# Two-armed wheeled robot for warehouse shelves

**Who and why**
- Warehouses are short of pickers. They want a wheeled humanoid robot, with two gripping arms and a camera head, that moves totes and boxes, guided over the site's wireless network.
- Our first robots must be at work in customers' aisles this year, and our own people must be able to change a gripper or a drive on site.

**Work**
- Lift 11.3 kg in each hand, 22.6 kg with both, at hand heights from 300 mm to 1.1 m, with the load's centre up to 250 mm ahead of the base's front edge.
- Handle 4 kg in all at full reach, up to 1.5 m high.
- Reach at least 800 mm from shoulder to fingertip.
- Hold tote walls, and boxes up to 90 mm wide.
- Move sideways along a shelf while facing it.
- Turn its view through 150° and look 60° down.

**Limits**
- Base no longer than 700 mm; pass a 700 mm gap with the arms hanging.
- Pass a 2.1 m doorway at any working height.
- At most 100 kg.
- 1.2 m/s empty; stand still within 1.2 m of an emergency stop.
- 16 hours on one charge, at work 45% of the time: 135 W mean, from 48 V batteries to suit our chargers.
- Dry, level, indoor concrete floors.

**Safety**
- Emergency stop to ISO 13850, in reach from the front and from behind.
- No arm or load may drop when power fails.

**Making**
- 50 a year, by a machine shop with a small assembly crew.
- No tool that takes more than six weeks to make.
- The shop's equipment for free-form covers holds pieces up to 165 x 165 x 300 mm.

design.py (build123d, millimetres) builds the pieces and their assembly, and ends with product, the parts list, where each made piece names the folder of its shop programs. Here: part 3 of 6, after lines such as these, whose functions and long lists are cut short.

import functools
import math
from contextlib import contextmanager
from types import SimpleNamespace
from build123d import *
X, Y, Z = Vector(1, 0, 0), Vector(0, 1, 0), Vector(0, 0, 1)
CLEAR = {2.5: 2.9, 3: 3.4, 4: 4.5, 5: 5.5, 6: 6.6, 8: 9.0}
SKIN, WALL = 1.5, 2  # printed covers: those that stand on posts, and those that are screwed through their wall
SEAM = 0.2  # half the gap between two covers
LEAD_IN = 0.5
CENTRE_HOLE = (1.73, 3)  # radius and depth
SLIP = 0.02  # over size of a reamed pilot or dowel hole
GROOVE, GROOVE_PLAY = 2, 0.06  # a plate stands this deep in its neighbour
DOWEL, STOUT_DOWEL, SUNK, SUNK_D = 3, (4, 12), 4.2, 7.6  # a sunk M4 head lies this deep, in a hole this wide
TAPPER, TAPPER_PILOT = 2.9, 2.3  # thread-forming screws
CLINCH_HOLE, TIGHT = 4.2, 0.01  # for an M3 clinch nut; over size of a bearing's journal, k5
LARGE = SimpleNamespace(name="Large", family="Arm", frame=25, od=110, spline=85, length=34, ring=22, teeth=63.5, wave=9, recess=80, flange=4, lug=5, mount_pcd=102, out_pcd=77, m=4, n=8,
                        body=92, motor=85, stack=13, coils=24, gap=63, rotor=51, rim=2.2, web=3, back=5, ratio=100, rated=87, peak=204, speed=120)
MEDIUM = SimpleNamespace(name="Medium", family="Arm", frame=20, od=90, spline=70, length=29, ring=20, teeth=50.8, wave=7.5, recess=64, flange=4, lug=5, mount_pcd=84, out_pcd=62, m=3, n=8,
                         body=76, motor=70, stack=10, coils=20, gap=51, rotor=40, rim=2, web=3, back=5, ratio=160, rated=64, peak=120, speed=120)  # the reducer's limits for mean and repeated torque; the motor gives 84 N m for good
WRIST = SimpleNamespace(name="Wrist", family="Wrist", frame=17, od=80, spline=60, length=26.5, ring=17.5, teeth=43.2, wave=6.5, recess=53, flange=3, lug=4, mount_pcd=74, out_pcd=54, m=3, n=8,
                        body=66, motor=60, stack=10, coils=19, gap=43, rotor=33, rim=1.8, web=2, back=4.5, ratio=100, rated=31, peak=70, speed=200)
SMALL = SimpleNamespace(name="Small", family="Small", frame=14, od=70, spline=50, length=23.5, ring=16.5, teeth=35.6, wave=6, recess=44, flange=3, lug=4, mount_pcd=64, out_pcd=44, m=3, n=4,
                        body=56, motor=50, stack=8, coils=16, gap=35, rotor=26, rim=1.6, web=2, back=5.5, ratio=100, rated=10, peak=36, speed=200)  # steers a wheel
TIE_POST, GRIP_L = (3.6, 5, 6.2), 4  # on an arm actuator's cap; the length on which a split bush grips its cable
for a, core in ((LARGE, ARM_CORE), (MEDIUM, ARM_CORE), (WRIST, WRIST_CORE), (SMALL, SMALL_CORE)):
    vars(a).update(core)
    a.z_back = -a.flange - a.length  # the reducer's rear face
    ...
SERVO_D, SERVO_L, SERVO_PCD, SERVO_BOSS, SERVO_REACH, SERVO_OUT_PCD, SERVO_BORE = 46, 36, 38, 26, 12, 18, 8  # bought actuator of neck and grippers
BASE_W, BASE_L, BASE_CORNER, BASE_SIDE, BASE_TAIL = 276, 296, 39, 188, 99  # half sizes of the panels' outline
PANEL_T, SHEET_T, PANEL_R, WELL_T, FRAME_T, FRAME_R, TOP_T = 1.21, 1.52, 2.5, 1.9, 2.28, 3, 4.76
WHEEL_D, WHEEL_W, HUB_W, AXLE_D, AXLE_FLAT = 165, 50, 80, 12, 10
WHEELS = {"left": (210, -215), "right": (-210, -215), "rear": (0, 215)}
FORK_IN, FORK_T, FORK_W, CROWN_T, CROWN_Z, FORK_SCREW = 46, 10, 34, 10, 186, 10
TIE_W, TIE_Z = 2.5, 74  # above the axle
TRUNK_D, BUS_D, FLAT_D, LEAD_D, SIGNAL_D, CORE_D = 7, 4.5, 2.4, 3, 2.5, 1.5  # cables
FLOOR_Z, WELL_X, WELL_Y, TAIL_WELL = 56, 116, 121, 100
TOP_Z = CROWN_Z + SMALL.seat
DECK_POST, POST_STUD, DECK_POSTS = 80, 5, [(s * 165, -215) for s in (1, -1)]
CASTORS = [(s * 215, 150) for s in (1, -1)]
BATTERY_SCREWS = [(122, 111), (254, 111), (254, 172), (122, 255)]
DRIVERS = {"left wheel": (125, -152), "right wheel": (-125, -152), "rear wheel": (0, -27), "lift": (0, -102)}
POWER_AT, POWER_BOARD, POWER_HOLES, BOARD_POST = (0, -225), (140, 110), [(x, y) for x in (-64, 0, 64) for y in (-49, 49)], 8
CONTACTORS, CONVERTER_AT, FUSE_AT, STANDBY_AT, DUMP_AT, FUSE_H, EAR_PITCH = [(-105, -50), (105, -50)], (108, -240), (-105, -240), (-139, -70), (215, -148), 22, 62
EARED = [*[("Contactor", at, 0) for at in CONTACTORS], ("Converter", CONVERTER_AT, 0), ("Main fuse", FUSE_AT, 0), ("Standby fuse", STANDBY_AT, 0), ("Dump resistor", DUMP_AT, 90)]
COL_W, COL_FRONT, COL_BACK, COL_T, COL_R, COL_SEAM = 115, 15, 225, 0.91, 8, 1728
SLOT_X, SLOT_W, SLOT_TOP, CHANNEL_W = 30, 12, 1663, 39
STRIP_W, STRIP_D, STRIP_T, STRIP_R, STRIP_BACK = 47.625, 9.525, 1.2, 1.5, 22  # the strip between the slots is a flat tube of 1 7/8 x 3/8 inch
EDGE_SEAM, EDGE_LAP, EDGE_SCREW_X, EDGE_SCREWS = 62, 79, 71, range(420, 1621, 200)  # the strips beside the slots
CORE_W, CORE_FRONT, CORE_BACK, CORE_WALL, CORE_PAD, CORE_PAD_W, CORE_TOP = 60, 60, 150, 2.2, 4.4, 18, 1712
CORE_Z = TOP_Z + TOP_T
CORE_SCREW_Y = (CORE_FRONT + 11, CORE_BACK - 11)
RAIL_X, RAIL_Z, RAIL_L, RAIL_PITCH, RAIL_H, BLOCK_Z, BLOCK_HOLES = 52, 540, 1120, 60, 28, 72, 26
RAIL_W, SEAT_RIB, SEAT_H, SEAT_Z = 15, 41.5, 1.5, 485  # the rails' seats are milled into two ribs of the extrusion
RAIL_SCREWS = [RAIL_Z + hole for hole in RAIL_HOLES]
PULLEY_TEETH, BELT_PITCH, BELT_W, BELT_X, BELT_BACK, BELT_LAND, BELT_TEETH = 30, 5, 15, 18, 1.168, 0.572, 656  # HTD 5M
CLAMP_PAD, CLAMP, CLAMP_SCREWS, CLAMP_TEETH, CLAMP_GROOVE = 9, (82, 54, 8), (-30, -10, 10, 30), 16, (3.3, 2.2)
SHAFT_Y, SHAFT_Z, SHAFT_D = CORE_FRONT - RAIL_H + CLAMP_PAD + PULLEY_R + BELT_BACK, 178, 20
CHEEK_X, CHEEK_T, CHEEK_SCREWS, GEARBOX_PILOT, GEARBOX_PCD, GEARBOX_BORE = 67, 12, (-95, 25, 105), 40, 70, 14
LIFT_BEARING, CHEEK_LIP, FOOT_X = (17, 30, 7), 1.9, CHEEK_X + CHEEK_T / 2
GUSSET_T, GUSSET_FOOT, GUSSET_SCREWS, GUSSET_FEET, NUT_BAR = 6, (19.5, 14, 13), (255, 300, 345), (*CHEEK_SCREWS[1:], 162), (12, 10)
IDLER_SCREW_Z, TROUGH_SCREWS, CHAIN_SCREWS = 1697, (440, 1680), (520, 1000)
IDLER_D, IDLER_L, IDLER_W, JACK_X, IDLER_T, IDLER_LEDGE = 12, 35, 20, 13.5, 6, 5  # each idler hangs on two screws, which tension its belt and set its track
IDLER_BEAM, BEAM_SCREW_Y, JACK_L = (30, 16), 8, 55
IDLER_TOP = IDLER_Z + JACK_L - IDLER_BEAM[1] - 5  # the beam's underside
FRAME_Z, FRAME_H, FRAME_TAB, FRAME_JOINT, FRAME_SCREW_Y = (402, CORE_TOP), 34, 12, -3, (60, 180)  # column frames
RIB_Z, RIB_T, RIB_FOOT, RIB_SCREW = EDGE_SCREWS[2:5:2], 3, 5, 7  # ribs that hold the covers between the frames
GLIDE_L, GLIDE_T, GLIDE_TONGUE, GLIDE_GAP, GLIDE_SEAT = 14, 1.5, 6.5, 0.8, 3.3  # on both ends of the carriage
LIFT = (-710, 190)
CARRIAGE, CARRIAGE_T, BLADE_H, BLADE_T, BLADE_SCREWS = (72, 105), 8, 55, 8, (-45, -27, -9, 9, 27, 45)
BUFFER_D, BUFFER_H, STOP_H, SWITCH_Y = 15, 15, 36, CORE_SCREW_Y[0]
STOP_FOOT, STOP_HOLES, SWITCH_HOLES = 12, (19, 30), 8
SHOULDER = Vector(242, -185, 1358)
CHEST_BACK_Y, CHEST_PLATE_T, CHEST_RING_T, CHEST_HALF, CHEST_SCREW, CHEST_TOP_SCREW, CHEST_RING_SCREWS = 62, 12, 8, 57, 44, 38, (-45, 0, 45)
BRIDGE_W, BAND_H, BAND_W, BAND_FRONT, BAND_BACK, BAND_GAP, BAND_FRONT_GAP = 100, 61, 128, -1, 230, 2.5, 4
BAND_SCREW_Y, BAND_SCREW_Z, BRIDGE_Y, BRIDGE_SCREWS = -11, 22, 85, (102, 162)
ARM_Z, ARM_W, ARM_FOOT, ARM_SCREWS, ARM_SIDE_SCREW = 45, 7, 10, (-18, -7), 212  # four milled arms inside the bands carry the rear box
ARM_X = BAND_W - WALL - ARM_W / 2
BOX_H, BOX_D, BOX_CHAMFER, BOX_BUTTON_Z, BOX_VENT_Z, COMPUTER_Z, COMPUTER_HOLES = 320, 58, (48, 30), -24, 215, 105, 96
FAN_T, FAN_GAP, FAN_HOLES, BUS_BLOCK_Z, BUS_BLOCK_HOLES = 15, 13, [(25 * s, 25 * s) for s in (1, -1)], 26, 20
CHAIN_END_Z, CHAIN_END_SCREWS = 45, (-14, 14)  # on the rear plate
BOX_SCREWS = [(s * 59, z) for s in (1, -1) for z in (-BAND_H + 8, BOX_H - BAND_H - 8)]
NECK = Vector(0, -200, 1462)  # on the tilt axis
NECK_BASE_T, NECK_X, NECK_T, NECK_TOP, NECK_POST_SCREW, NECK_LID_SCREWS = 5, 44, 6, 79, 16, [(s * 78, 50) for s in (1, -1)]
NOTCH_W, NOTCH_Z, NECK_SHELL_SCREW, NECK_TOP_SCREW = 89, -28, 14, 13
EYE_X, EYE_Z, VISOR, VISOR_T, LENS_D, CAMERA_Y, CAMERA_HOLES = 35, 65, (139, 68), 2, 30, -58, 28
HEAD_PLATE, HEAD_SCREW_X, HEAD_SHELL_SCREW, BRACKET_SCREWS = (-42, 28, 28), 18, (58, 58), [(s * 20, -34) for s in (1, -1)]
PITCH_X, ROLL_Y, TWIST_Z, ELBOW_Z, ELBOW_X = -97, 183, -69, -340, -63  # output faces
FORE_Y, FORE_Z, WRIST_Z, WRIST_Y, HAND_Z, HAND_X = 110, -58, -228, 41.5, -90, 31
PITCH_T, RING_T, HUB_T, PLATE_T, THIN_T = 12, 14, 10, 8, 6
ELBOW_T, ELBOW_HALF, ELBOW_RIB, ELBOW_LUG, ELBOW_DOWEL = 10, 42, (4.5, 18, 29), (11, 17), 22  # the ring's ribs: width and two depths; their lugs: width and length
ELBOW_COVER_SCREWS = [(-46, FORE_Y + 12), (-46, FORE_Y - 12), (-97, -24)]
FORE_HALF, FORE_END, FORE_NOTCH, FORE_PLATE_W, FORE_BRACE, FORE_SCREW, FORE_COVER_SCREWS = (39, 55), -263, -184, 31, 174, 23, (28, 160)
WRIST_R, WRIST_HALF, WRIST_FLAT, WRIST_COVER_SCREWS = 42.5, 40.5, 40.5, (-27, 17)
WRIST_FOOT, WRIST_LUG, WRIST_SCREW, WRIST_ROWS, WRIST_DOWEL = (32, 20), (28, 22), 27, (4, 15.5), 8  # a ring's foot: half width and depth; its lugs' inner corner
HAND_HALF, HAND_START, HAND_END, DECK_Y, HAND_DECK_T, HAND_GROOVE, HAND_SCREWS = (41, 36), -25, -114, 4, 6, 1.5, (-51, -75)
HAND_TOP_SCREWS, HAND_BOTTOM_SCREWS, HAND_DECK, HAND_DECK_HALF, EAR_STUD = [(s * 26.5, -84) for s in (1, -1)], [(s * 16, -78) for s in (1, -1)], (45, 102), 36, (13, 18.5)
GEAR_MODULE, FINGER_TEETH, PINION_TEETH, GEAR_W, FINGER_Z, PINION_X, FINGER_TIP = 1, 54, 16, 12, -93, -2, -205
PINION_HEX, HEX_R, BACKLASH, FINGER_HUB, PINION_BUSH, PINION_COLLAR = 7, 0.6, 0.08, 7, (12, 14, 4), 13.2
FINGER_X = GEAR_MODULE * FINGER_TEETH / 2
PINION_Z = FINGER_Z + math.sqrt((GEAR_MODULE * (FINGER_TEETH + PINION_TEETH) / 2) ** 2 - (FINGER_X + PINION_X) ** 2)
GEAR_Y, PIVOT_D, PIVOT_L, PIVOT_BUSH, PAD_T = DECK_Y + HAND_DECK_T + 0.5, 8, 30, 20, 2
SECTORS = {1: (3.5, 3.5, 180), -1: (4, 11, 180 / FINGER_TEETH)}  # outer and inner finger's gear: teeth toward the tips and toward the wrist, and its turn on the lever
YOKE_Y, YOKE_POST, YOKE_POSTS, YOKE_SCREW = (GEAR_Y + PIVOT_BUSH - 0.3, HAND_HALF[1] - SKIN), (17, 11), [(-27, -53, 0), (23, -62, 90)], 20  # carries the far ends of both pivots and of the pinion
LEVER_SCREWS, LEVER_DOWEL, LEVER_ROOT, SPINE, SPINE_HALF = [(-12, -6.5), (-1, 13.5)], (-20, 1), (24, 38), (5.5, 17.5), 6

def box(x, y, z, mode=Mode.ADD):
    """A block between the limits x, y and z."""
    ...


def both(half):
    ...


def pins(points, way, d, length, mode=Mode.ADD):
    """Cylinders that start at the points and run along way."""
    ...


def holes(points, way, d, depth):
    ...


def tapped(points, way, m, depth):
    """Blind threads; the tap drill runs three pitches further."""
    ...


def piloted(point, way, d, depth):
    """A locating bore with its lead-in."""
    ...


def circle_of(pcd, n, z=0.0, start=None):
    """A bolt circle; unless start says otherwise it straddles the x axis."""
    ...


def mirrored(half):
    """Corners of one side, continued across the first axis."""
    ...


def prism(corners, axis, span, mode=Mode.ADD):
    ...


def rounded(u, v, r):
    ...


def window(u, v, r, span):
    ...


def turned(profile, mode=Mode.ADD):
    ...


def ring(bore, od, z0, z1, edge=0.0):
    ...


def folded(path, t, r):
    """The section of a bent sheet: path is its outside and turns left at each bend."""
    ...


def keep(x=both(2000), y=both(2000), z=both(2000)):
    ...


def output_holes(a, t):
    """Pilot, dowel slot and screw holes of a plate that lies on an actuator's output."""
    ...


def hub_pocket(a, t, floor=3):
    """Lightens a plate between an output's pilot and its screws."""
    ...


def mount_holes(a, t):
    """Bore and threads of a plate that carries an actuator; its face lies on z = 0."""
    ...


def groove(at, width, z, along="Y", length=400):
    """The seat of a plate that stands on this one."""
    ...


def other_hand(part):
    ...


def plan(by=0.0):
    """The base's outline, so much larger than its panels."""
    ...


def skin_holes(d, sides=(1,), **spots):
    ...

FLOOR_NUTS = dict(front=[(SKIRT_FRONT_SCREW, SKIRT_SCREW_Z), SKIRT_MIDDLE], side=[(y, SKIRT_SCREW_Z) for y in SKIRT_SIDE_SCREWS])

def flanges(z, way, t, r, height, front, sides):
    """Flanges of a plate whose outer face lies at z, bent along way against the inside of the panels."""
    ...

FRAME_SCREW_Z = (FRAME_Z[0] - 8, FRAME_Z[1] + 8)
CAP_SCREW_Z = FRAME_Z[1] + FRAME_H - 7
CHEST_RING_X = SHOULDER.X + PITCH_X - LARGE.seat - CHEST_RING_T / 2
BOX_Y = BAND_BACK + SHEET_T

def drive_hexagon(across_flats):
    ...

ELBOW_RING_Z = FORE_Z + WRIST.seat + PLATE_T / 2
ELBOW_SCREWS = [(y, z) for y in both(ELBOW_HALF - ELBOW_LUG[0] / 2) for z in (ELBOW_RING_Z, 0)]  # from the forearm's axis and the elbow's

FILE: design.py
def make_elbow_plate():
    """Solid between its hub and the ring, where a side force at the hand twists it; its rows of holes serve the left arm and the right."""
    t, end = ELBOW_T, FORE_Y + ELBOW_HALF + 1
    with BuildPart() as p:
        prism(mirrored([(-36, 36, 35), (45, 36, 60), (FORE_Y - 20, 30, 60), (end, 30, 6)]), "Z", (0, t))
        output_holes(MEDIUM, t)
        hub_pocket(MEDIUM, t)
        window((FORE_Y - 15, FORE_Y + 15), both(17), 7, (0, t))  # cable
        holes({(FORE_Y + x, s * y, 0) for x, y in ELBOW_SCREWS for s in (1, -1)}, Z, CLEAR[5], t)
        holes([(FORE_Y + x, y, 0) for x in both(ELBOW_DOWEL) for y in both(ELBOW_RING_Z)], Z, STOUT_DOWEL[0] + SLIP, t)
    return p.part


def make_elbow_ring():
    """Two ribs make its foot a channel, which stands on the plate with four screws and two dowels."""
    end, half, (rib, low, deep), (lug, length) = -ELBOW_X, ELBOW_HALF, ELBOW_RIB, ELBOW_LUG
    with BuildPart() as p:
        prism(mirrored([(-half, half, half - 1), (end, half)]), "Z", (-PLATE_T, 0))
        for s in (1, -1):
            box((0, end), (s * (half - rib), s * half), (-low, -PLATE_T))
            corners = [(22, half), (22, half - rib), (end - length - 8, half - rib, 6), (end - length, half - lug, 2), (end, half - lug), (end, half)]
            prism([(c[0], s * c[1], *c[2:]) for c in corners], "Z", (-deep, -PLATE_T))
        mount_holes(WRIST, PLATE_T)
        holes([(-x, y - FORE_Y, 0) for x, y in ELBOW_COVER_SCREWS[:2]], -Z, CLEAR[3], PLATE_T)
        tapped([(end, y, FORE_Z + WRIST.seat - z) for y, z in ELBOW_SCREWS], -X, 5, 12)
        holes([(end, y, -PLATE_T / 2) for y in both(ELBOW_DOWEL)], -X, STOUT_DOWEL[0] + SLIP, 7)
    return p.part


def make_forearm_rung():
    end = WRIST_Y + GROOVE
    with BuildPart() as p:
        box(both(end), both(FORE_PLATE_W), (0, PLATE_T))
        output_holes(WRIST, PLATE_T)
        hub_pocket(WRIST, PLATE_T)
        for s in (1, -1):
            tapped([(s * end, y, PLATE_T / 2) for y in both(FORE_SCREW)], X * -s, 4, 9.5)
    return p.part


FORE_RUNGS = (0, FORE_BRACE)
COUPLER_X, COUPLER_SCREW, _ = circle_of(WRIST.out_pcd, WRIST.n)[0]  # on two of the rung's holes


def make_forearm_plate():
    end = -WRIST_Z
    with BuildPart() as p:
        prism(mirrored([(-FORE_PLATE_W, FORE_PLATE_W, FORE_PLATE_W - 1), (end, FORE_PLATE_W)]), "Z", (0, THIN_T))
        output_holes(WRIST, THIN_T)
        hub_pocket(WRIST, THIN_T)
        window((end - FORE_BRACE + 12, end - 20), both(19), 12, (0, THIN_T))
        for z in FORE_RUNGS:
            groove(end - z - PLATE_T, PLATE_T, (0, GROOVE))
            holes([(end - z - PLATE_T / 2, y, 0) for y in both(FORE_SCREW)], Z, CLEAR[4], THIN_T)
        for s in (1, -1):
            tapped([(end - z, s * FORE_PLATE_W, THIN_T / 2) for z in FORE_COVER_SCREWS], Y * -s, 3, 7)
    return p.part


def make_wrist_ring():
    """Two lugs deepen its foot, which stands on the web with four screws and two dowels."""
    r, (half, deep), (x0, y0) = WRIST.od / 2, WRIST_FOOT, WRIST_LUG
    with BuildPart() as p:
        prism(mirrored([(-r, r, r - 0.1), (14, r, 36), (x0 - 3, half, 3), (WRIST_FLAT, half)]), "Z", (-PLATE_T, 0))
        for s in (1, -1):
            prism([(x0, s * y0, 2), (WRIST_FLAT, s * y0), (WRIST_FLAT, s * half), (x0, s * half, 2)], "Z", (-deep, -PLATE_T))
        mount_holes(WRIST, PLATE_T)
        tapped([(WRIST_FLAT, y, -z) for y in both(WRIST_SCREW) for z in WRIST_ROWS], -X, 4, 8.5)
        holes([(WRIST_FLAT, y, -WRIST_ROWS[0]) for y in both(WRIST_DOWEL)], -X, DOWEL + SLIP, 5)
    return p.part


WRIST_WEB_T = -HAND_Z - 2 * WRIST_FLAT
PITCH_FOOT = [(x, WRIST_Y - WRIST.seat - z) for x in both(WRIST_SCREW) for z in WRIST_ROWS]  # screws of the pitch ring, on the web
YAW_FOOT = [(HAND_X - WRIST.seat - z, y) for y in both(WRIST_SCREW) for z in WRIST_ROWS]
PITCH_DOWELS, YAW_DOWELS = [(x, PITCH_FOOT[0][1]) for x in both(WRIST_DOWEL)], [(YAW_FOOT[0][0], y) for y in both(WRIST_DOWEL)]


def make_wrist_web():
    half, t, side = WRIST_HALF - WALL, WRIST_WEB_T, WRIST_FOOT[0] + 0.5
    with BuildPart() as p:
        prism(mirrored([(-side, half, 2), (22, half, 3), (side, 14, 6)]), "Z", (0, t))
        for points, z, way in ((PITCH_FOOT, 0, Z), (YAW_FOOT, t, -Z)):
            holes([(x, y, z) for x, y in points], way, CLEAR[4], t)
            holes([(x, y, z) for x, y in points], way, SUNK_D, SUNK)
        holes([(x, y, 0) for x, y in PITCH_DOWELS + YAW_DOWELS], Z, DOWEL + SLIP, t)
        for s in (1, -1):
            window((2, 19), sorted((s * 13, s * 26)), 4, (0, t))
            tapped([(x, s * half, t / 2) for x in WRIST_COVER_SCREWS], Y * -s, 3, 7)
    return p.part


def make_gripper_plate():
    a = WRIST
    with BuildPart() as p:
        prism(mirrored([(-31, 31, 30), (22, 31, 20), (50, 14, 20), (-HAND_SCREWS[1] + 5, 14, 3)]), "Z", (0, THIN_T))
        output_holes(a, THIN_T)
        holes(circle_of(a.out_pcd, a.n, THIN_T), -Z, 6, 2)
        holes([(-z, DECK_Y + HAND_DECK_T / 2, 0) for z in HAND_SCREWS], Z, CLEAR[3], THIN_T)
        holes([(-z, DECK_Y + HAND_DECK_T / 2, THIN_T) for z in HAND_SCREWS], -Z, 6, 2)
        with BuildSketch() as seat, Locations((HAND_DECK[0] + 27, DECK_Y + HAND_DECK_T / 2)):
            SlotCenterToCenter(54, HAND_DECK_T + GROOVE_PLAY)
        extrude(seat.sketch, HAND_GROOVE, mode=Mode.SUBTRACT)
        window((43, 58), (-6, 2), 3, (0, THIN_T))  # flat cable
        window((4, 52), (-5.5, 1.5), 3, (2.5, THIN_T))
    return p.part


def servo_mount(x, y, t):
    holes([(x, y, 0)], Z, SERVO_BOSS + 1, t)
    holes([(x + u, y + v, 0) for u, v, _ in circle_of(SERVO_PCD, 4)], Z, CLEAR[3], t)


def make_gripper_deck():
    """Its y is the way to the finger tips."""
    t, edge, (near, far), half, step = HAND_DECK_T, HAND_X + HAND_GROOVE, HAND_DECK, HAND_DECK_HALF, 6 - HAND_SCREWS[1]
    with BuildPart() as p:
        prism([(-half, near, 3), (edge, near), (edge, step, 2), (half, step + 3, 3), (half, far, 8), (-half, far, 8)], "Z", (0, t))
        servo_mount(PINION_X, -PINION_Z, t)
        holes([(PINION_X + u, -PINION_Z + v, t) for u, v, _ in circle_of(SERVO_PCD, 4)], -Z, 6, 3.2)
        holes([(x, -FINGER_Z, 0) for x in both(FINGER_X)], Z, PIVOT_D + SLIP, t)
        holes([(x, -z, 0) for x, z in HAND_TOP_SCREWS], Z, 3, t)
        holes([(x, -z, 0) for x, z, _ in YOKE_POSTS], Z, 4, t)
        window(both(16), (far - 14, far - 5), 4, (0, t))
        tapped([(edge, -z, t / 2) for z in HAND_SCREWS], -X, 3, 8.5)
    return p.part


def make_gripper_yoke():
    """Stands on the deck on two posts, so that both pivots and the pinion are borne at both ends."""
    (low, high), (length, width), pivot = (y - DECK_Y for y in YOKE_Y), YOKE_POST, -FINGER_Z
    (x0, z0, _), (x1, z1, _) = YOKE_POSTS
    out, left, right = FINGER_X + 7, -z0 - width / 2, -z1 - length / 2
    with BuildPart() as p:
        prism([(x0 - length / 2, left, width / 2), (x0 + length / 2, left, 4), (x0 + length / 2 + 8, right, 8), (x1 + width / 2, right, width / 2), (x1 + width / 2, pivot - 14, 10), (out, pivot - 7, 8), (out, pivot + 7, 7),
               (-out, pivot + 7, 7), (x0 - length / 2, -z0 + 8, 20)], "Z", (low, high))
        with BuildSketch(Plane.XY.offset(HAND_DECK_T)) as feet, Locations(*[Location((x, -z), turn) for x, z, turn in YOKE_POSTS]):
            SlotOverall(length, width)
        extrude(feet.sketch, high - HAND_DECK_T)
        window(both(18), (pivot - 10, pivot + 2), 4, (low, high))
        holes([(x, pivot, low) for x in both(FINGER_X)], Z, PIVOT_D + SLIP, high)
        holes([(PINION_X, -PINION_Z, low)], Z, PINION_BUSH[1] + SLIP, high)
        holes([(x, -z, low) for x, z in HAND_BOTTOM_SCREWS], Z, 3, high)
        holes([(x, -z, 0) for x, z, _ in YOKE_POSTS], Z, CLEAR[4], high)
        holes([(x, -z, YOKE_SCREW) for x, z, _ in YOKE_POSTS], Z, SUNK_D, high)
    return p.part


def spur(teeth, width, pressure=20):
    """An involute gear with a tooth on +x."""
    pitch = GEAR_MODULE * teeth / 2
    base, tip, root = pitch * math.cos(math.radians(pressure)), pitch + GEAR_MODULE, pitch - 1.25 * GEAR_MODULE
    involute = lambda r: math.tan(math.acos(min(base / r, 1))) - math.acos(min(base / r, 1))
    half = lambda r: (math.pi * GEAR_MODULE / 2 - BACKLASH) / (2 * pitch) + involute(pitch) - involute(r)
    radii = sorted({root, max(base, root), (max(base, root) + pitch) / 2, pitch, (pitch + tip) / 2, tip})
    flank = [(r, -half(r)) for r in radii] + [(r, half(r)) for r in reversed(radii)]
    prism([(r * math.cos(k * math.tau / teeth + t), r * math.sin(k * math.tau / teeth + t)) for k in range(teeth) for r, t in flank], "Z", (0, width))

def gear_blank(side, bore):
    """A sector, with a hub that takes the lever's screws and dowel."""
    ahead, behind, turn = SECTORS[side]
    first, last = (teeth * 360 / FINGER_TEETH for teeth in (ahead, -behind))
    polar = lambda r, angle, *corner: (-r * math.cos(math.radians(angle)), r * math.sin(math.radians(angle)), *corner)
    place = lambda u, v, *corner: (*tuple(Vector(side * u, v).rotate(Axis.Z, -turn))[:2], *corner)
    sector = [polar(21, last, 4), polar(45, last), polar(45, (first + last) / 2), polar(45, first), polar(21, first, 4)]
    with BuildPart() as p:
        prism([place(*c) for c in (*sector, (-4, 19, 5), (5, 17, 5), (9, 0, 9), (7, -8, 7), *[(-10, -12.5, 5)] * (side > 0))], "Z", (0, GEAR_W))
        pins([(0, 0, 0)], Z, GEAR_MODULE * (FINGER_TEETH + 2), GEAR_W, Mode.INTERSECT)
        holes([(0, 0, 0)], Z, bore, GEAR_W)
        holes([(*place(*spot), 0) for spot in LEVER_SCREWS], Z, 4, GEAR_W)
        holes([(*place(*LEVER_DOWEL), 0)], Z, STOUT_DOWEL[0] + SLIP, GEAR_W)
    return p.part


def finger_gear(side):
    with BuildPart() as p:
        spur(FINGER_TEETH, GEAR_W)
        add(gear_blank(side, PIVOT_D + 2), mode=Mode.INTERSECT)
    return p.part


def make_finger_gear():
    return finger_gear(1)


def make_odd_finger_gear():
    """Its teeth stand half a pitch further on, so that both fingers close alike, and reach round to the pinion."""
    return finger_gear(-1)


PINION_JOURNAL = (YOKE_Y[0] - GEAR_Y - 0.1, YOKE_Y[0] - GEAR_Y + PINION_BUSH[2])


def pinion_stub(stock=0.0):
    """Half the section of the collar and the journal that runs in the yoke."""
    collar, journal, (start, end) = PINION_COLLAR / 2, PINION_BUSH[0] / 2 - SLIP + stock, PINION_JOURNAL
    return [(collar, GEAR_W), (collar, start), (journal, start), (journal, end, LEAD_IN)]


def make_finger_pinion():
    with BuildPart() as p:
        spur(PINION_TEETH, GEAR_W)
        turned([(0, GEAR_W), *pinion_stub(), (0, PINION_JOURNAL[1])])
        prism(drive_hexagon(PINION_HEX + SLIP), "Z", (0, PINION_JOURNAL[1]), Mode.SUBTRACT)
    return p.part


# Chest, carriage and neck, all

def make_chest_ring():
    end, t = CHEST_BACK_Y + GROOVE, CHEST_RING_T
    with BuildPart() as p:
        prism(mirrored([(-CHEST_HALF, CHEST_HALF, 5), (end, CHEST_HALF)]), "Z", (-t, 0))
        mount_holes(LARGE, t)
        tapped([(end, y, -t / 2) for y in CHEST_RING_SCREWS], -X, 4, 10)
        tapped([(-CHEST_HALF, y, -t / 2) for y in both(CHEST_SCREW)], X, 4, 8.5)
        for s in (1, -1):
            tapped([(x, s * CHEST_HALF, -t / 2) for x in both(CHEST_TOP_SCREW)], Y * -s, 4, 8.5)
    return p.part


def make_chest_plate():
    """Its face z = 0 looks forward; y is down."""
    t = CHEST_PLATE_T
    with BuildPart() as p:
        prism(rounded(both(CHEST_RING_X + 8), both(CHEST_HALF), 3), "Z", (0, t))
        for s in (1, -1):
            groove(s * CHEST_RING_X - CHEST_RING_T / 2, CHEST_RING_T, (0, GROOVE))
            groove(s * SLOT_X - BLADE_T / 2, BLADE_T, (t - GROOVE, t))
            holes([(s * CHEST_RING_X, y, 0) for y in CHEST_RING_SCREWS] + [(s * SLOT_X, y, 0) for y in BLADE_SCREWS], Z, CLEAR[4], t)
            holes([(s * CHEST_RING_X, y, t) for y in CHEST_RING_SCREWS], -Z, 8, SUNK)
            window(sorted((s * 46, s * 80)), (-26, 32), 12, (0, t))  # cables
        window(both(17), (-40, -8), 10, (0, t))
        holes([(0, BUS_BLOCK_Z + y, 0) for y in both(BUS_BLOCK_HOLES)], Z, 4, t)
    return p.part


BLADE_Y = (SHOULDER.Y + CHEST_BACK_Y + CHEST_PLATE_T - GROOVE, CORE_FRONT - RAIL_H - CARRIAGE_T + GROOVE)


def make_carriage_blade():
    y0, y1 = BLADE_Y
    with BuildPart() as p:
        box((y0, y1), both(BLADE_H), (0, BLADE_T))
        window((y0 + 22, BAND_SCREW_Y - 14), both(30), 14, (0, BLADE_T))
        holes([(BAND_SCREW_Y, y, 0) for y in both(BAND_SCREW_Z)] + [(x, y, 0) for x in ARM_SCREWS for y in both(ARM_Z)], Z, 4, BLADE_T)
        for end, way in ((y0, X), (y1, -X)):
            tapped([(end, y, BLADE_T / 2) for y in BLADE_SCREWS], way, 4, 11.5)
        for s in (1, -1):
            tapped([(SHOULDER.Y + x, s * BLADE_H, BLADE_T / 2) for x in BRIDGE_SCREWS], Y * -s, 3, 7)
    return p.part


def make_band_arm():
    """From a blade round the column's side to the rear plate; in the column's x and y."""
    blade, out, near, far = SLOT_X + BLADE_T / 2, ARM_X + ARM_W / 2, BAND_FRONT + WALL + 0.3, COL_FRONT - BAND_FRONT_GAP
    toe = ARM_SCREWS[0] - 5
    with BuildPart() as p:
        prism([(blade, toe), (blade + ARM_FOOT, toe, 1), (blade + ARM_FOOT, near, 3), (out, near, 16 - WALL), (out, BAND_BACK), (out - ARM_W, BAND_BACK), (out - ARM_W, far, COL_R), (blade, far)], "Z", both(PLATE_T / 2))
        holes([(blade, y, 0) for y in ARM_SCREWS], X, CLEAR[4], ARM_FOOT)
        holes([(out, ARM_SIDE_SCREW, 0)], -X, 3, ARM_W)
        tapped([(ARM_X, BAND_BACK, 0)], -Y, 3, 8)
    return p.part


BLOCK_SCREW_POINTS = [(sx * RAIL_X + u, sz * BLOCK_Z + v) for sx in (1, -1) for sz in (1, -1) for u in both(BLOCK_HOLES / 2) for v in both(BLOCK_HOLES / 2)]


GLIDE_Z = CARRIAGE[1] - GLIDE_L / 2


def make_slot_glide():
    """A cover that is pressed or bowed runs on this, and not on the carriage: its web lies behind the strip and the slots' edges, its tongues in the slots. z = 0 lies on the plate."""
    half, inner, outer = GLIDE_L / 2, STRIP_W / 2 + GLIDE_GAP, SLOT_X + SLOT_W / 2 - GLIDE_GAP
    with BuildPart() as p:
        prism([(-half, 0), (half, 0), (half, GLIDE_T - 0.5), (half - 3, GLIDE_T), (3 - half, GLIDE_T), (-half, GLIDE_T - 0.5)], "X", both(outer + 5))
        for s in (1, -1):
            prism(mirrored([(s * inner, half - 3), (s * (inner + 1.5), half), (s * (outer - 1.5), half), (s * outer, half - 3)]), "Z", (0, GLIDE_TONGUE))
            box((s * (SLOT_X - BLADE_T / 2 + 0.2), s * (SLOT_X + BLADE_T / 2 - 0.2)), both(half), (-GROOVE, 0))
        holes([(x, 0, -GROOVE) for x in both(SLOT_X)], Z, CLEAR[3], GLIDE_L)
        holes([(x, 0, GLIDE_SEAT) for x in both(SLOT_X)], Z, 6, GLIDE_L)
    return p.part


def make_carriage_plate():
    t = CARRIAGE_T
    with BuildPart() as p:
        prism(rounded(both(CARRIAGE[0]), both(CARRIAGE[1]), 4), "Z", (0, t))
        for s in (1, -1):
            groove(s * SLOT_X - BLADE_T / 2, BLADE_T, (t - GROOVE, t))
            holes([(s * SLOT_X, y, 0) for y in BLADE_SCREWS], Z, CLEAR[4], t)
            window(both(18), sorted((s * 44, s * 90)), 10, (0, t))
            window(sorted((s * 44, s * 62)), both(42), 8.5, (0, t))
            holes([(s * SLOT_X, y, 0) for y in both(GLIDE_Z)], Z, 3, t)
        for d, depth in ((CLEAR[4], t), (SUNK_D, SUNK)):  # the heads pass behind the column's front
            holes([(x, y, t) for x, y in BLOCK_SCREW_POINTS] + [(0, y, t) for y in CLAMP_SCREWS], -Z, d, depth)
    return p.part


def make_belt_pad():
    with BuildPart() as p:
        prism(rounded(both(SLOT_X - 4.5), both(CLAMP[0] / 2), 2), "Z", (0, CLAMP_PAD))
        holes([(0, y, 0) for y in CLAMP_SCREWS], Z, CLEAR[4], CLAMP_PAD)
    return p.part


def make_belt_clamp():
    """Eight teeth of each belt's end lie in its grooves."""
    length, width, t = CLAMP
    with BuildPart() as p:
        box(both(width / 2), both(length / 2), (0, t))
        with BuildSketch() as teeth, GridLocations(2 * BELT_X + 4, BELT_PITCH, 2, CLAMP_TEETH):
            SlotOverall(BELT_W + 10, CLAMP_GROOVE[0])
        extrude(teeth.sketch, CLAMP_GROOVE[1], mode=Mode.SUBTRACT)
        holes([(0, y, 0) for y in CLAMP_SCREWS], Z, 4, t)
    return p.part


def make_neck_base():
    with BuildPart() as p:
        prism(rounded(both(CHEST_RING_X + 5), (-CHEST_HALF, CHEST_BACK_Y), 5), "Z", (0, NECK_BASE_T))
        for span in ((-86, 30), (60, 88)):
            window(span, both(42), 13, (0, NECK_BASE_T))
        holes([(x, y, 0) for x in both(CHEST_RING_X) for y in both(CHEST_TOP_SCREW)], Z, CLEAR[4], NECK_BASE_T)
        holes([(x, y, 0) for x, y in NECK_LID_SCREWS], Z, 3, NECK_BASE_T)
        holes([(NECK_X + NECK_T / 2, (NECK - SHOULDER).Y + y, 0) for y in both(NECK_POST_SCREW)], Z, CLEAR[3], NECK_BASE_T)
    return p.part


def servo_output(t):
    holes([(0, 0, 0)], Z, SERVO_BOSS + SLIP, 1)
    holes([(0, 0, 0)], Z, SERVO_BORE + 1, t)
    holes(circle_of(SERVO_OUT_PCD, 4), Z, CLEAR[3], t)


def make_neck_post():
    end = (NECK - SHOULDER).Z - CHEST_HALF - NECK_BASE_T
    with BuildPart() as p:
        prism(mirrored([(-17, 17, 15), (end - 6, 22, 10), (end, 22)]), "Z", (0, NECK_T))
        servo_output(NECK_T)
        tapped([(end, y, NECK_T / 2) for y in both(NECK_POST_SCREW)], -X, 3, 8)
    return p.part


def make_neck_link():
    with BuildPart() as p:
        prism(mirrored([(-20, 20, 10), (NECK_TOP, 20)]), "Z", (0, NECK_T - 1))
        servo_mount(0, 0, NECK_T - 1)
        window((26, NECK_TOP - 18), both(9), 8, (0, NECK_T - 1))
        tapped([(NECK_TOP, y, (NECK_T - 1) / 2) for y in both(NECK_TOP_SCREW)], -X, 3, 8)
    return p.part


NECK_LINK_X = NECK_X + 1 - SERVO_REACH


def make_neck_top():
    t, half = NECK_T - 1, SERVO_D / 2 + 2
    with BuildPart() as p:
        prism([(-half, -half, 4), (26, -half, 6), (NECK_LINK_X + t + 0.5, -17, 3), (NECK_LINK_X + t + 0.5, 17, 3), (26, half, 6), (-half, half, 4)], "Z", (0, t))
        holes([(0, 0, 0)], Z, SERVO_BOSS + 1, t)
        holes(circle_of(SERVO_PCD, 4, start=0), Z, CLEAR[3], t)
        holes([(NECK_LINK_X + t / 2, y, 0) for y in both(NECK_TOP_SCREW)], Z, CLEAR[3], t)
        for s in (1, -1):
            tapped([(x, s * half, t / 2) for x in both(NECK_SHELL_SCREW)], Y * -s, 3, 7)
    return p.part


def make_head_plate():
    front, back, half = HEAD_PLATE
    with BuildPart() as p:
        prism(rounded(both(half), (front, back), 4), "Z", (0, NECK_T))
        servo_output(NECK_T)
        holes([(x, y, 0) for x, y in BRACKET_SCREWS], Z, 3, NECK_T)
        tapped([(x, back, NECK_T / 2) for x in both(HEAD_SCREW_X)], -Y, 3, 7)
    return p.part


def make_camera_bracket():
    z = NECK_T - 1
    with BuildPart() as p:
        prism(folded([(CAMERA_Y, EYE_Z + 17), (CAMERA_Y, z), (-27, z)], SHEET_T, PANEL_R), "X", both(EYE_X + 18))
        for s in (1, -1):
            box((s * 29, s * 60), (-80, 0), (0, 30), Mode.SUBTRACT)
            holes([(s * EYE_X + u, CAMERA_Y, EYE_Z - 2 + u) for u in both(CAMERA_HOLES / 2)], Y, CLEAR[2.5], SHEET_T)
            holes([(s * EYE_X, CAMERA_Y, EYE_Z - 2)], Y, 14, SHEET_T)
        holes([(x, y, z) for x, y in BRACKET_SCREWS], Z, CLEAR[3], SHEET_T)
    return p.part


BAND_BOX_SCREWS = [(x, z) for x in both(ARM_X) for z in both(ARM_Z)]
COMPUTER_SCREWS = [(x, y) for x in both(COMPUTER_HOLES / 2 + 12) for y in both(COMPUTER_HOLES / 2)]
REAR_PLATE_NUTS = [(x, BAND_BACK, z) for x, z in BOX_SCREWS] + [(x, BAND_BACK, COMPUTER_Z + z) for x, z in COMPUTER_SCREWS]


def make_rear_plate():
    half, top = BAND_W - WALL - 0.3, BOX_H - BAND_H - WALL - 0.3
    with BuildPart() as p:
        prism(rounded(both(BAND_W - 0.5), (-BAND_H + 0.5, top + WALL), 3), "Y", (BAND_BACK, BOX_Y))
        prism(rounded(both(34), (-44, 40), 8), "Y", (BAND_BACK, BOX_Y), Mode.SUBTRACT)
        prism(rounded(both(half - 28), (COMPUTER_Z + 70, top - 22), 12), "Y", (BAND_BACK, BOX_Y), Mode.SUBTRACT)
        for s in (1, -1):
            prism(rounded(sorted((s * 88, s * (BAND_W - WALL))), both(26), 4), "Y", (BAND_BACK, BOX_Y), Mode.SUBTRACT)
        holes([(x, BAND_BACK, z) for x, z in BAND_BOX_SCREWS] + [(x, BAND_BACK, CHAIN_END_Z) for x in CHAIN_END_SCREWS], Y, CLEAR[3], SHEET_T)
        holes(REAR_PLATE_NUTS, Y, CLINCH_HOLE, SHEET_T)
    return p.part


# Column and lift, all

def core_hollow():
    """The extrusion's room; its corners and a rib at the back are thick for the threads."""
    w, d, thin, pad, wide = CORE_W, (CORE_BACK - CORE_FRONT) / 2, CORE_WALL, CORE_PAD, CORE_PAD_W
    corner = [(w - thin, d - wide - 3), (w - pad, d - wide), (w - pad, d - pad), (w - wide, d - pad), (w - wide - 3, d - thin)]
    back = corner + [(8, d - thin), (5, d - pad)]
    return back + [(-x, y) for x, y in reversed(back)] + [(-x, -y) for x, y in corner] + [(x, -y) for x, y in reversed(corner)]


def core_outline():
    w, d = CORE_W, (CORE_BACK - CORE_FRONT) / 2
    half = [(SEAT_RIB, -d), (SEAT_RIB, -d - SEAT_H), (w, -d - SEAT_H), (w, d)]
    return half + [(-x, y) for x, y in reversed(half)]


def rail_seats():
    """In x and z. The left rail butts on its shoulder; the right one has play, and is set by the carriage."""
    return [rounded(sorted((s * (RAIL_X - RAIL_W / 2 - play), s * (CORE_W + 8))), (SEAT_Z, CORE_TOP + 8), 7) for s, play in ((1, 0), (-1, 0.3))]


def make_column_core():
    w, pad, mid = CORE_W, CORE_PAD, (CORE_FRONT + CORE_BACK) / 2
    with BuildPart() as p:
        prism([(x, mid + y) for x, y in core_outline()], "Z", (CORE_Z, CORE_TOP))
        prism([(x, mid + y) for x, y in core_hollow()], "Z", (CORE_Z, CORE_TOP), Mode.SUBTRACT)
        for seat in rail_seats():
            prism(seat, "Y", (CORE_FRONT - SEAT_H, CORE_FRONT), Mode.SUBTRACT)
        holes([(x, CORE_FRONT, z) for x in both(RAIL_X) for z in RAIL_SCREWS + STOP_SCREWS], Y, 4, pad)
        for s in (1, -1):
            for d, heights in ((CLEAR[6], GUSSET_SCREWS), (4, [IDLER_SCREW_Z])):
                holes([(s * w, y, z) for y in CORE_SCREW_Y for z in heights], X * -s, d, pad)
        holes([(-w, SWITCH_Y, z + u) for z in SWITCH_Z for u in both(SWITCH_HOLES)], X, 3, pad)
        holes([(x, CORE_BACK, z) for x in both(RAIL_X - 2) for z in (FRAME_Z[0] + FRAME_TAB, FRAME_Z[1] - FRAME_TAB, *[z + u for z in RIB_Z for u in both(RIB_SCREW)])], -Y, 4, pad)
        holes([(0, CORE_BACK, z) for z in CHAIN_SCREWS + TROUGH_SCREWS], -Y, 4, pad)
    return p.part


def make_nut_bar():
    """Inside the core, for one row of a gusset's screws; the core's corner keeps it from turning."""
    width, t = NUT_BAR
    with BuildPart() as p:
        prism(rounded((GUSSET_SCREWS[0] - 10, GUSSET_SCREWS[-1] + 10), both(width / 2), 2), "Z", (0, t))
        holes([(x, 0, 0) for x in GUSSET_SCREWS], Z, 6, t)
    return p.part


STOP_Z = (SHOULDER.Z + LIFT[0] - CARRIAGE[1] - BUFFER_H, SHOULDER.Z + LIFT[1] + CARRIAGE[1] + BUFFER_H)  # faces of the stop blocks
STOP_SCREWS = [z + way * u for z, way in zip(STOP_Z, (-1, 1)) for u in STOP_HOLES]
SWITCH_Z = (SHOULDER.Z + LIFT[0] - BLOCK_Z, SHOULDER.Z + LIFT[1] + BLOCK_Z)
BUFFER_REACH = RAIL_H + CARRIAGE_T / 2


def make_stop_block():
    """Its x is the way from the core, its y the way from the buffer."""
    with BuildPart() as p:
        prism([(0, 0), (BUFFER_REACH + 8, 0, 2), (BUFFER_REACH + 8, 12, 2), (STOP_FOOT, 12, 2.5), (STOP_FOOT, STOP_H, 2), (0, STOP_H)], "Z", both(RAIL_W / 2 - 0.1))
        holes([(0, y, 0) for y in STOP_HOLES], X, CLEAR[4], STOP_FOOT)
        holes([(BUFFER_REACH, 0, 0)], Y, 4, 12)
    return p.part


def column_frame(span):
    """Holds the covers' ends; from the column's axis in x and the world's y."""
    w, front, back, t, low = COL_W - COL_T, COL_FRONT + COL_T, COL_BACK - COL_T, 3, COL_SEAM - FRAME_Z[1] - SEAM
    step, slots = WALL - COL_T + 2, SLOT_X + SLOT_W / 2 + COL_T + 1.5
    with BuildPart() as p:
        prism(rounded(both(w), (front, back), COL_R + 0.3), "Z", (0, low))
        prism(rounded(both(w - step), (front + step, back - step), COL_R + 2), "Z", (0, FRAME_H))
        prism(rounded(both(w - t - 2), (front + t + 2, back - t - 2), COL_R + 1), "Z", (t, FRAME_H), Mode.SUBTRACT)
        for s in (1, -1):
            for y in FRAME_SCREW_Y:
                box((s * (w - 11), s * (w - step)), (y - 5, y + 5), (0, FRAME_H))
            box((s * (CHANNEL_W + 1), s * 72), (CORE_BACK, CORE_BACK + 5), (-FRAME_TAB - 7, t))
            window(sorted((s * 80, s * 98)), (75, 165), 8, (0, t))
        box(both(slots + 5), (front + step, STRIP_BACK + 4), (0, FRAME_H))
        box(both(72), (front + 14, CORE_BACK), (-1, t), Mode.SUBTRACT)
        box((-12, 6), (STRIP_BACK, STRIP_BACK + 11), (0, FRAME_H))
        box(both(slots), (COL_FRONT, STRIP_BACK), (-1, FRAME_H), Mode.SUBTRACT)
        box(both(EDGE_LAP + 0.5), (COL_FRONT, front + COL_T), (-1, FRAME_H), Mode.SUBTRACT)
        box(both(CHANNEL_W + 0.5), (CORE_BACK - 1, COL_BACK), (-1, FRAME_H), Mode.SUBTRACT)
        for z in (FRAME_SCREW_Z[1] - FRAME_Z[1], CAP_SCREW_Z - FRAME_Z[1]):
            holes([(0, STRIP_BACK, z)], Y, TAPPER_PILOT, 11)
            for s in (1, -1):
                holes([(s * w, y, z) for y in FRAME_SCREW_Y], X * -s, TAPPER_PILOT, 11)
        holes([(x, CORE_BACK, -FRAME_TAB) for x in both(RAIL_X - 2)], Y, CLEAR[4], 5)
        keep(x=span)
    return p.part


def make_wide_column_frame():
    return column_frame((FRAME_JOINT, COL_W))


def make_narrow_column_frame():
    return column_frame((-COL_W, FRAME_JOINT))


def make_column_rib():
    """Stands on the core's side and back, steadies a cover from inside, and its tongue takes a screw of the slot's edge; in the column's x and y."""
    side, front, lap, back = COL_W - COL_T - SEAM, COL_FRONT + COL_T + SEAM, COL_FRONT + 2 * COL_T, CORE_BACK + RIB_FOOT
    clear, tip, toe = CARRIAGE[0] + 3, EDGE_SCREW_X - 5, RAIL_X - 8
    with BuildPart() as p:
        prism([(clear, lap), (EDGE_LAP + 1, lap), (EDGE_LAP + 1, front), (side, front, COL_R), (side, back, 8), (CORE_W, back), (CORE_W, CORE_FRONT + 6), (clear, CORE_FRONT, 4)], "Z", both(RIB_T / 2))
        window((CORE_W + 10, side - 10), (CORE_FRONT + 14, CORE_BACK - 6), 8, both(RIB_T))  # cables
        window((clear + 10, side - 10), (front + 14, CORE_FRONT + 2), 6, both(RIB_T))
        box((tip, EDGE_LAP + 1), (lap, STRIP_BACK), both(RIB_SCREW))
        box((toe, CORE_W + 12), (CORE_BACK, back), both(RIB_SCREW + 5))
        holes([(EDGE_SCREW_X, lap, 0)], Y, TAPPER_PILOT, STRIP_BACK - lap)
        holes([(RAIL_X - 2, CORE_BACK, z) for z in both(RIB_SCREW)], Y, CLEAR[4], RIB_FOOT)
    return p.part


IDLER_MID = (IDLER_T - IDLER_LEDGE) / 2  # of the cheek's head, from the core's side


@functools.cache
def make_idler_cheek():
    """In the world's y and z; its ledge stands on the core's end and bears the belts' pull."""
    (y0, y1), low, (front, back) = CORE_SCREW_Y, IDLER_SCREW_Z - 8, (SHAFT_Y + y for y in both(IDLER_BEAM[0] / 2))
    with BuildPart() as p:
        prism([(y0 - 10, low, 4), (y1 + 8, low, 4), (y1 + 8, IDLER_SCREW_Z + 8, 4), (back + 14, IDLER_SCREW_Z + 8, 5), (back + 14, CORE_TOP), (back, IDLER_TOP), (front, IDLER_TOP), (front, CORE_TOP)], "Z", (0, IDLER_T))
        prism([(back + 14, CORE_TOP), (back, IDLER_TOP), (front, IDLER_TOP), (front, CORE_TOP)], "Z", (-IDLER_LEDGE, 0))
        window((front + 8, back - 6), (CORE_TOP + 10, IDLER_TOP - 18), 6, (-IDLER_LEDGE, IDLER_T))
        holes([(y, IDLER_SCREW_Z, 0) for y in CORE_SCREW_Y], Z, CLEAR[4], IDLER_T)
        tapped([(SHAFT_Y + y, IDLER_TOP, IDLER_MID) for y in both(BEAM_SCREW_Y)], -Y, 4, 10.5)
    return p.part


def make_right_idler_cheek():
    return other_hand(make_idler_cheek())


JACKS = [x + u for x in both(BELT_X) for u in both(JACK_X)]
BEAM_POINTS = [(x, y) for x in both(CORE_W + IDLER_MID) for y in both(BEAM_SCREW_Y)]


def make_idler_beam():
    width, t = IDLER_BEAM
    with BuildPart() as p:
        prism(rounded(both(CORE_W + IDLER_T), both(width / 2), 2), "Z", (0, t))
        holes([(x, y, 0) for x, y in BEAM_POINTS] + [(x, 0, 0) for x in JACKS], Z, CLEAR[4], t)
    return p.part


def lift_cheek(driven):
    """In the world's y and z. The driven side's bearing locates the shaft, between a lip and the gearbox's pilot; the other seat opens toward the pulleys."""
    _, od, width = LIFT_BEARING
    with BuildPart() as p:
        prism([(-108, TOP_Z), (-108, TOP_Z - 22, 4), (SHAFT_Y - 50, SHAFT_Z - 34, 20), (115, SHAFT_Z - 34, 12), (115, TOP_Z)], "Z", (0, CHEEK_T))
        prism([(-70, TOP_Z - 12, 3), (-70, TOP_Z - 24, 3), (SHAFT_Y - 52, SHAFT_Z - 22, 6), (SHAFT_Y - 52, TOP_Z - 12, 6)], "Z", (0, CHEEK_T), Mode.SUBTRACT)
        tapped([(y, TOP_Z, CHEEK_T / 2) for y in CHEEK_SCREWS], -Y, 6, 13)
        holes([(SHAFT_Y, SHAFT_Z, 0)], Z, od - 3, CHEEK_T)
        if driven:
            piloted((SHAFT_Y, SHAFT_Z, CHEEK_T), -Z, GEARBOX_PILOT + SLIP, 3.5)
            piloted((SHAFT_Y, SHAFT_Z, CHEEK_T - 3.5), -Z, od, CHEEK_T - 3.5 - CHEEK_LIP)
            holes([(SHAFT_Y + u, SHAFT_Z + v, 0) for u, v, _ in circle_of(GEARBOX_PCD, 4)], Z, CLEAR[5], CHEEK_T)
        else:
            piloted((SHAFT_Y, SHAFT_Z, CHEEK_T), -Z, od, width)
    return p.part


def make_drive_cheek():
    return lift_cheek(True)


def make_bearing_cheek():
    return lift_cheek(False)


PULLEY_HUB, PULLEY_L, KEY, END_KEY, KEY_L = 8, 28, 6, 5, 20
PULLEY_MID = BELT_X + 10 + PULLEY_HUB - PULLEY_L / 2  # the pulley's middle, and its key's
GEARBOX_X = CHEEK_X + CHEEK_T
KEY_FLOOR, END_KEY_FLOOR, LIFT_KEY = SHAFT_D / 2 - 3.5, GEARBOX_BORE / 2 - 3, GEARBOX_X + 13  # DIN 6885
KEY_SEATS = [*[(z, KEY, KEY_FLOOR) for z in both(PULLEY_MID)], (LIFT_KEY, END_KEY, END_KEY_FLOOR)]


def make_lift_shaft():
    bore, _, width = LIFT_BEARING
    r, journal, nose = SHAFT_D / 2 - 0.01, (bore + TIGHT) / 2, GEARBOX_BORE / 2 - 0.01
    reach, seat, end = CHEEK_X + width + 0.5, CHEEK_X + CHEEK_LIP, GEARBOX_X + 26
    with BuildPart() as p:
        turned([(0, -reach), (journal, -reach, LEAD_IN), (journal, -CHEEK_X), (r, -CHEEK_X, 0.3), (r, seat, 0.3), (journal, seat), (journal, seat + width, LEAD_IN), (nose, seat + width), (nose, end, LEAD_IN),
                (CENTRE_HOLE[0], end), (0, end - CENTRE_HOLE[1])])
        for z, width, floor in KEY_SEATS:
            with BuildSketch(Plane.YZ.offset(floor)) as seat, Locations((0, z)):
                SlotOverall(KEY_L, width, rotation=90)
            extrude(seat.sketch, width, dir=X, mode=Mode.SUBTRACT)
    return p.part


def make_idler_shaft():
    """It stands still; the two screws on which it hangs keep the idler between them."""
    r = IDLER_D / 2 - 0.01
    with BuildPart() as p:
        turned([(0, -IDLER_L / 2), (r, -IDLER_L / 2, LEAD_IN), (r, IDLER_L / 2, LEAD_IN), (0, IDLER_L / 2)])
        holes([(r, 0, z) for z in both(JACK_X)], -X, 4, IDLER_D)
    return p.part


@functools.cache
def make_left_gusset():
    """In the world's y and z; z = 0 lies on the core's side. Its three solid feet are screwed through the top plate, two of them into a cheek."""
    (reach, height, half), top = GUSSET_FOOT, GUSSET_SCREWS[-1] + 10
    toe, heel, ankle = GUSSET_FEET[0] - half, GUSSET_FEET[-1] + half, CORE_Z + height
    with BuildPart() as p:
        prism([(toe, CORE_Z), (heel, CORE_Z), (heel, ankle), (CORE_BACK - 2, top, 4), (CORE_FRONT + 2, top, 4), (toe, ankle)], "Z", (0, GUSSET_T))
        for y in GUSSET_FEET:
            box((y - half, y + half), (CORE_Z, ankle), (0, reach))
        window((CORE_SCREW_Y[0] + 11, CORE_SCREW_Y[1] - 11), (GUSSET_SCREWS[0] - 2, GUSSET_SCREWS[-1] - 4), 14, (0, GUSSET_T))
        holes([(y, z, 0) for y in CORE_SCREW_Y for z in GUSSET_SCREWS], Z, CLEAR[6], GUSSET_T)
        holes([(y, CORE_Z, FOOT_X - CORE_W) for y in GUSSET_FEET], Y, CLEAR[6], height)
    return p.part


# Wheel forks, and the welded chassis

WELL_Z = (FLOOR_Z + FRAME_T, TOP_Z)


def make_floor():
    land, side, front = 5, BASE_W - 8, 8 - BASE_L
    with BuildPart() as p:
        half = [(WELL_X + land, front), (WELL_X + land, -WELL_Y - land, 6), (side, -WELL_Y - land, 3), (side, BASE_SIDE - 4, 6), (TAIL_WELL + 12, BASE_L - 17, 3), (TAIL_WELL - land, BASE_L - 17, 3), (TAIL_WELL - land, WELL_Y + land, 6)]
        prism(half + [(-c[0], *c[1:]) for c in reversed(half)], "Z", (FLOOR_Z, FLOOR_Z + FRAME_T))
        flanges(FLOOR_Z, 1, FRAME_T, FRAME_R, 22, WELL_X - 14, (14 - WELL_Y, BASE_SIDE - 20))
        holes([(s * x, y, FLOOR_Z) for s in (1, -1) for x, y in BATTERY_SCREWS], Z, CLEAR[5], FRAME_T)
        holes([(x, y, FLOOR_Z) for x, y in CASTORS], Z, CLEAR[8], FRAME_T)
        with BuildSketch(Plane.XY.offset(FLOOR_Z)) as air, Locations((0, POWER_AT[1] + 25)), GridLocations(100, 14, 2, 10):  # cooling air for the drivers
            SlotOverall(86, 7)
        extrude(air.sketch, FRAME_T, mode=Mode.SUBTRACT)
        skin_holes(CLINCH_HOLE, (1, -1), **FLOOR_NUTS)
    return p.part


def make_front_well():
    with BuildPart() as p:
        prism(folded([(BASE_W - 12, -WELL_Y), (WELL_X, -WELL_Y), (WELL_X, 12 - BASE_L)], WELL_T, FRAME_R), "Z", both((WELL_Z[1] - WELL_Z[0]) / 2))
    return p.part


def make_rear_well():
    with BuildPart() as p:
        prism(folded([(-TAIL_WELL, BASE_L - 21), (-TAIL_WELL, WELL_Y), (TAIL_WELL, WELL_Y), (TAIL_WELL, BASE_L - 21)], WELL_T, FRAME_R), "Z", WELL_Z)
    return p.part


def driver_posts(x, y):
    return [(x + u, y + v) for u, v, _ in circle_of(LARGE.board_pcd, 3, 0, 60)]


def ears(at, turn, z):
    return [Vector(*at, z) + Y.rotate(Axis.Z, turn) * v for v in both(EAR_PITCH / 2)]


POWER_POSTS = [(POWER_AT[0] + x, POWER_AT[1] + y) for x, y in POWER_HOLES]

def make_top_plate():
    (x0, y0), (x1, y1) = plan(-6)[:2]
    span = (TOP_Z, CORE_Z)
    with BuildPart() as p:
        half = [(x0, y0, 4), (x1, y1, 4), (x1, 8 - WELL_Y, 4), (190, 8 - WELL_Y, 20), (128, 0, 30), (TAIL_WELL + 8, 60, 30), (TAIL_WELL + 8, BASE_L - 16, 6)]
        prism(half + [(-c[0], *c[1:]) for c in reversed(half)], "Z", span)
        for x, y in WHEELS.values():
            holes([(x, y, TOP_Z)], Z, SMALL.body + 0.3, TOP_T)
            holes([(x + u, y + v, TOP_Z) for u, v, _ in circle_of(SMALL.mount_pcd, SMALL.n)], Z, SMALL.m, TOP_T)
        window(both(32), (34, 100), 5, span)  # belts
        window(both(54), (POWER_AT[1] - 40, POWER_AT[1] + 38), 12, span)
        window(both(56), (-168, -140), 12, span)  # cables
        holes([(*DRIVERS[name], TOP_Z) for name in ("rear wheel", "lift")], Z, 40, TOP_T)  # air from the closed bay; over the wheel wells the plate stays whole
        holes([(x, y, TOP_Z) for x in both(FOOT_X) for y in (CHEEK_SCREWS[0], *GUSSET_FEET)], Z, CLEAR[6], TOP_T)
        holes([(x, y, TOP_Z) for x, y in DECK_POSTS] + [ear for _, at, turn in EARED for ear in ears(at, turn, TOP_Z)], Z, 4, TOP_T)
        holes([(x, y, TOP_Z) for x, y in POWER_POSTS + [q for at in DRIVERS.values() for q in driver_posts(*at)]], Z, 3, TOP_T)
    return p.part


def make_fork_crown():
    end = FORK_IN + FORK_T + 3
    with BuildPart() as p:
        prism(mirrored([(-end, FORK_W / 2, 3), (-32, FORK_W / 2, 12), (-18, 27, 20), (18, 27, 20), (32, FORK_W / 2, 12), (end, FORK_W / 2, 3)]), "Z", (0, CROWN_T))
        output_holes(SMALL, CROWN_T)
        for s in (1, -1):
            groove(s * (FORK_IN + FORK_T / 2) - FORK_T / 2, FORK_T, (CROWN_T - GROOVE, CROWN_T))
            holes([(s * (FORK_IN + FORK_T / 2), y, 0) for y in both(FORK_SCREW)], Z, CLEAR[5], CROWN_T)
    return p.part


def make_fork_leg():
    """From the axle; x is up. The slot takes the axle's flats."""
    top, half = CROWN_Z - CROWN_T + GROOVE - WHEEL_D / 2, AXLE_FLAT / 2 + 0.05
    with BuildPart() as p:
        prism(mirrored([(AXLE_D / 2 + 0.05, half, 2.5), (-17, half, 1), (-17, FORK_W / 2, 8), (top, FORK_W / 2)]), "Z", (0, FORK_T))
        window((24, top - 24), both(7), 6.5, (0, FORK_T))
        tapped([(top, y, FORK_T / 2) for y in both(FORK_SCREW)], -X, 5, 12)
    return p.part


# Standard parts

def key_socket(across_flats, top, depth):
    with BuildSketch(Plane.XY.offset(top)) as key:
        RegularPolygon(across_flats / 2, 6, major_radius=False)
    extrude(key.sketch, -depth, mode=Mode.SUBTRACT)


def hexagon(across_flats, z0, z1):
    with BuildSketch(Plane.XY.offset(z0)) as bar:
        RegularPolygon(across_flats / 2, 6, major_radius=False)
    extrude(bar.sketch, z1 - z0)


def make_cap_screw(m, length):
    head, key = {2.5: (4.5, 2), 3: (5.5, 2.5), 4: (7, 3), 5: (8.5, 4), 6: (10, 5)}[m]
    with BuildPart() as p:
        turned([(0, -length), (m / 2, -length, 0.12 * m), (m / 2, 0), (head / 2, 0), (head / 2, m, 0.1 * m), (0, m)])
        key_socket(key, m, 0.55 * m)
    return p.part


def make_button_screw(m, length):
    head, key = {3: (5.7, 2), 4: (7.6, 2.5)}[m]
    with BuildPart() as p:
        turned([(0, -length), (m / 2, -length, 0.12 * m), (m / 2, 0), (head / 2, 0), (head / 2, 0.08 * m), (0.45 * head, 0.22 * m), (0.22 * head, 0.55 * m), (0, 0.55 * m)])
        key_socket(key, 0.55 * m, 0.35 * m)
    return p.part


def make_tapping_screw(d, length):
    with BuildPart() as p:
        turned([(0, -length), (0.3, -length), (d / 2, 2.3 - length), (d / 2, 0), (2.75, 0), (2.75, 2.4, 1), (0, 2.4)])
        box(both(1.4), both(0.35), (1, 2.4), Mode.SUBTRACT)
        box(both(0.35), both(1.4), (1, 2.4), Mode.SUBTRACT)
    return p.part


def make_standoff(m, length):
    with BuildPart() as p:
        hexagon({3: 5.5, 4: 7}[m], 0, length)
        holes([(0, 0, length)], -Z, m, min(length - 0.8, 10))
        pins([(0, 0, 0)], -Z, m, POST_STUD)
    return p.part


def make_nut(m, across_flats, height):
    with BuildPart() as p:
        hexagon(across_flats, 0, height)
        holes([(0, 0, 0)], Z, m, height)
    return p.part


def make_lock_nut(m, across_flats, height, collar):
    with BuildPart() as p:
        hexagon(across_flats, 0, height)
        pins([(0, 0, height)], Z, 0.9 * across_flats, collar)
        holes([(0, 0, 0)], Z, m, height + collar)
    return p.part


def make_clinch_nut():
    with BuildPart() as p:
        turned([(1.5, -0.9), (CLINCH_HOLE / 2, -0.9), (CLINCH_HOLE / 2, 0), (3.15, 0), (3.15, 1.5), (1.5, 1.5)])
    return p.part


def make_ring(bore, od, height):
    with BuildPart() as p:
        ring(bore, od, 0, height)
    return p.part


def cable_bush(a, length):
    """Lines a bore where a cable leaves it"""
    r, bore = a.tube / 2 - 0.02, a.tube_bore / 2 - 0.25
    with BuildPart() as p:
        turned([(bore, 0), (r, 0, 0.3), (r, length), (bore, length, 0.5)])
    return p.part


def grip_bush(a, length, cable):
    """Slit, so that it goes round the threaded cable."""
    r, land = a.tube / 2 + 0.02, min(GRIP_L, length - 0.5)
    with BuildPart() as p:
        turned([(cable / 2, 0), (r, 0, 0.3), (r, length), (cable / 2 + (length - land) / 3, length), (cable / 2, land)])
        box((-r - 1, 0), both(0.2), (0, length), Mode.SUBTRACT)
    return p.part


def make_cap_tie():
    """Round a cap's post and the cable, whose middle is the origin."""
    t, width, _ = TIE_POST
    with BuildPart() as p:
        for grow, mode in ((1, Mode.ADD), (0, Mode.SUBTRACT)):
            back, crest, half = -BUS_D / 2 - t - grow, BUS_D / 2 + grow, width / 2 + grow
            prism(mirrored([(back, half, grow), (crest, half, crest - 0.1)]), "Z", both(TIE_W / 2), mode)
        box((-BUS_D / 2 - t, 1 - BUS_D / 2), (width / 2 + 0.5, width / 2 + 4), both(TIE_W / 2))
    return p.part
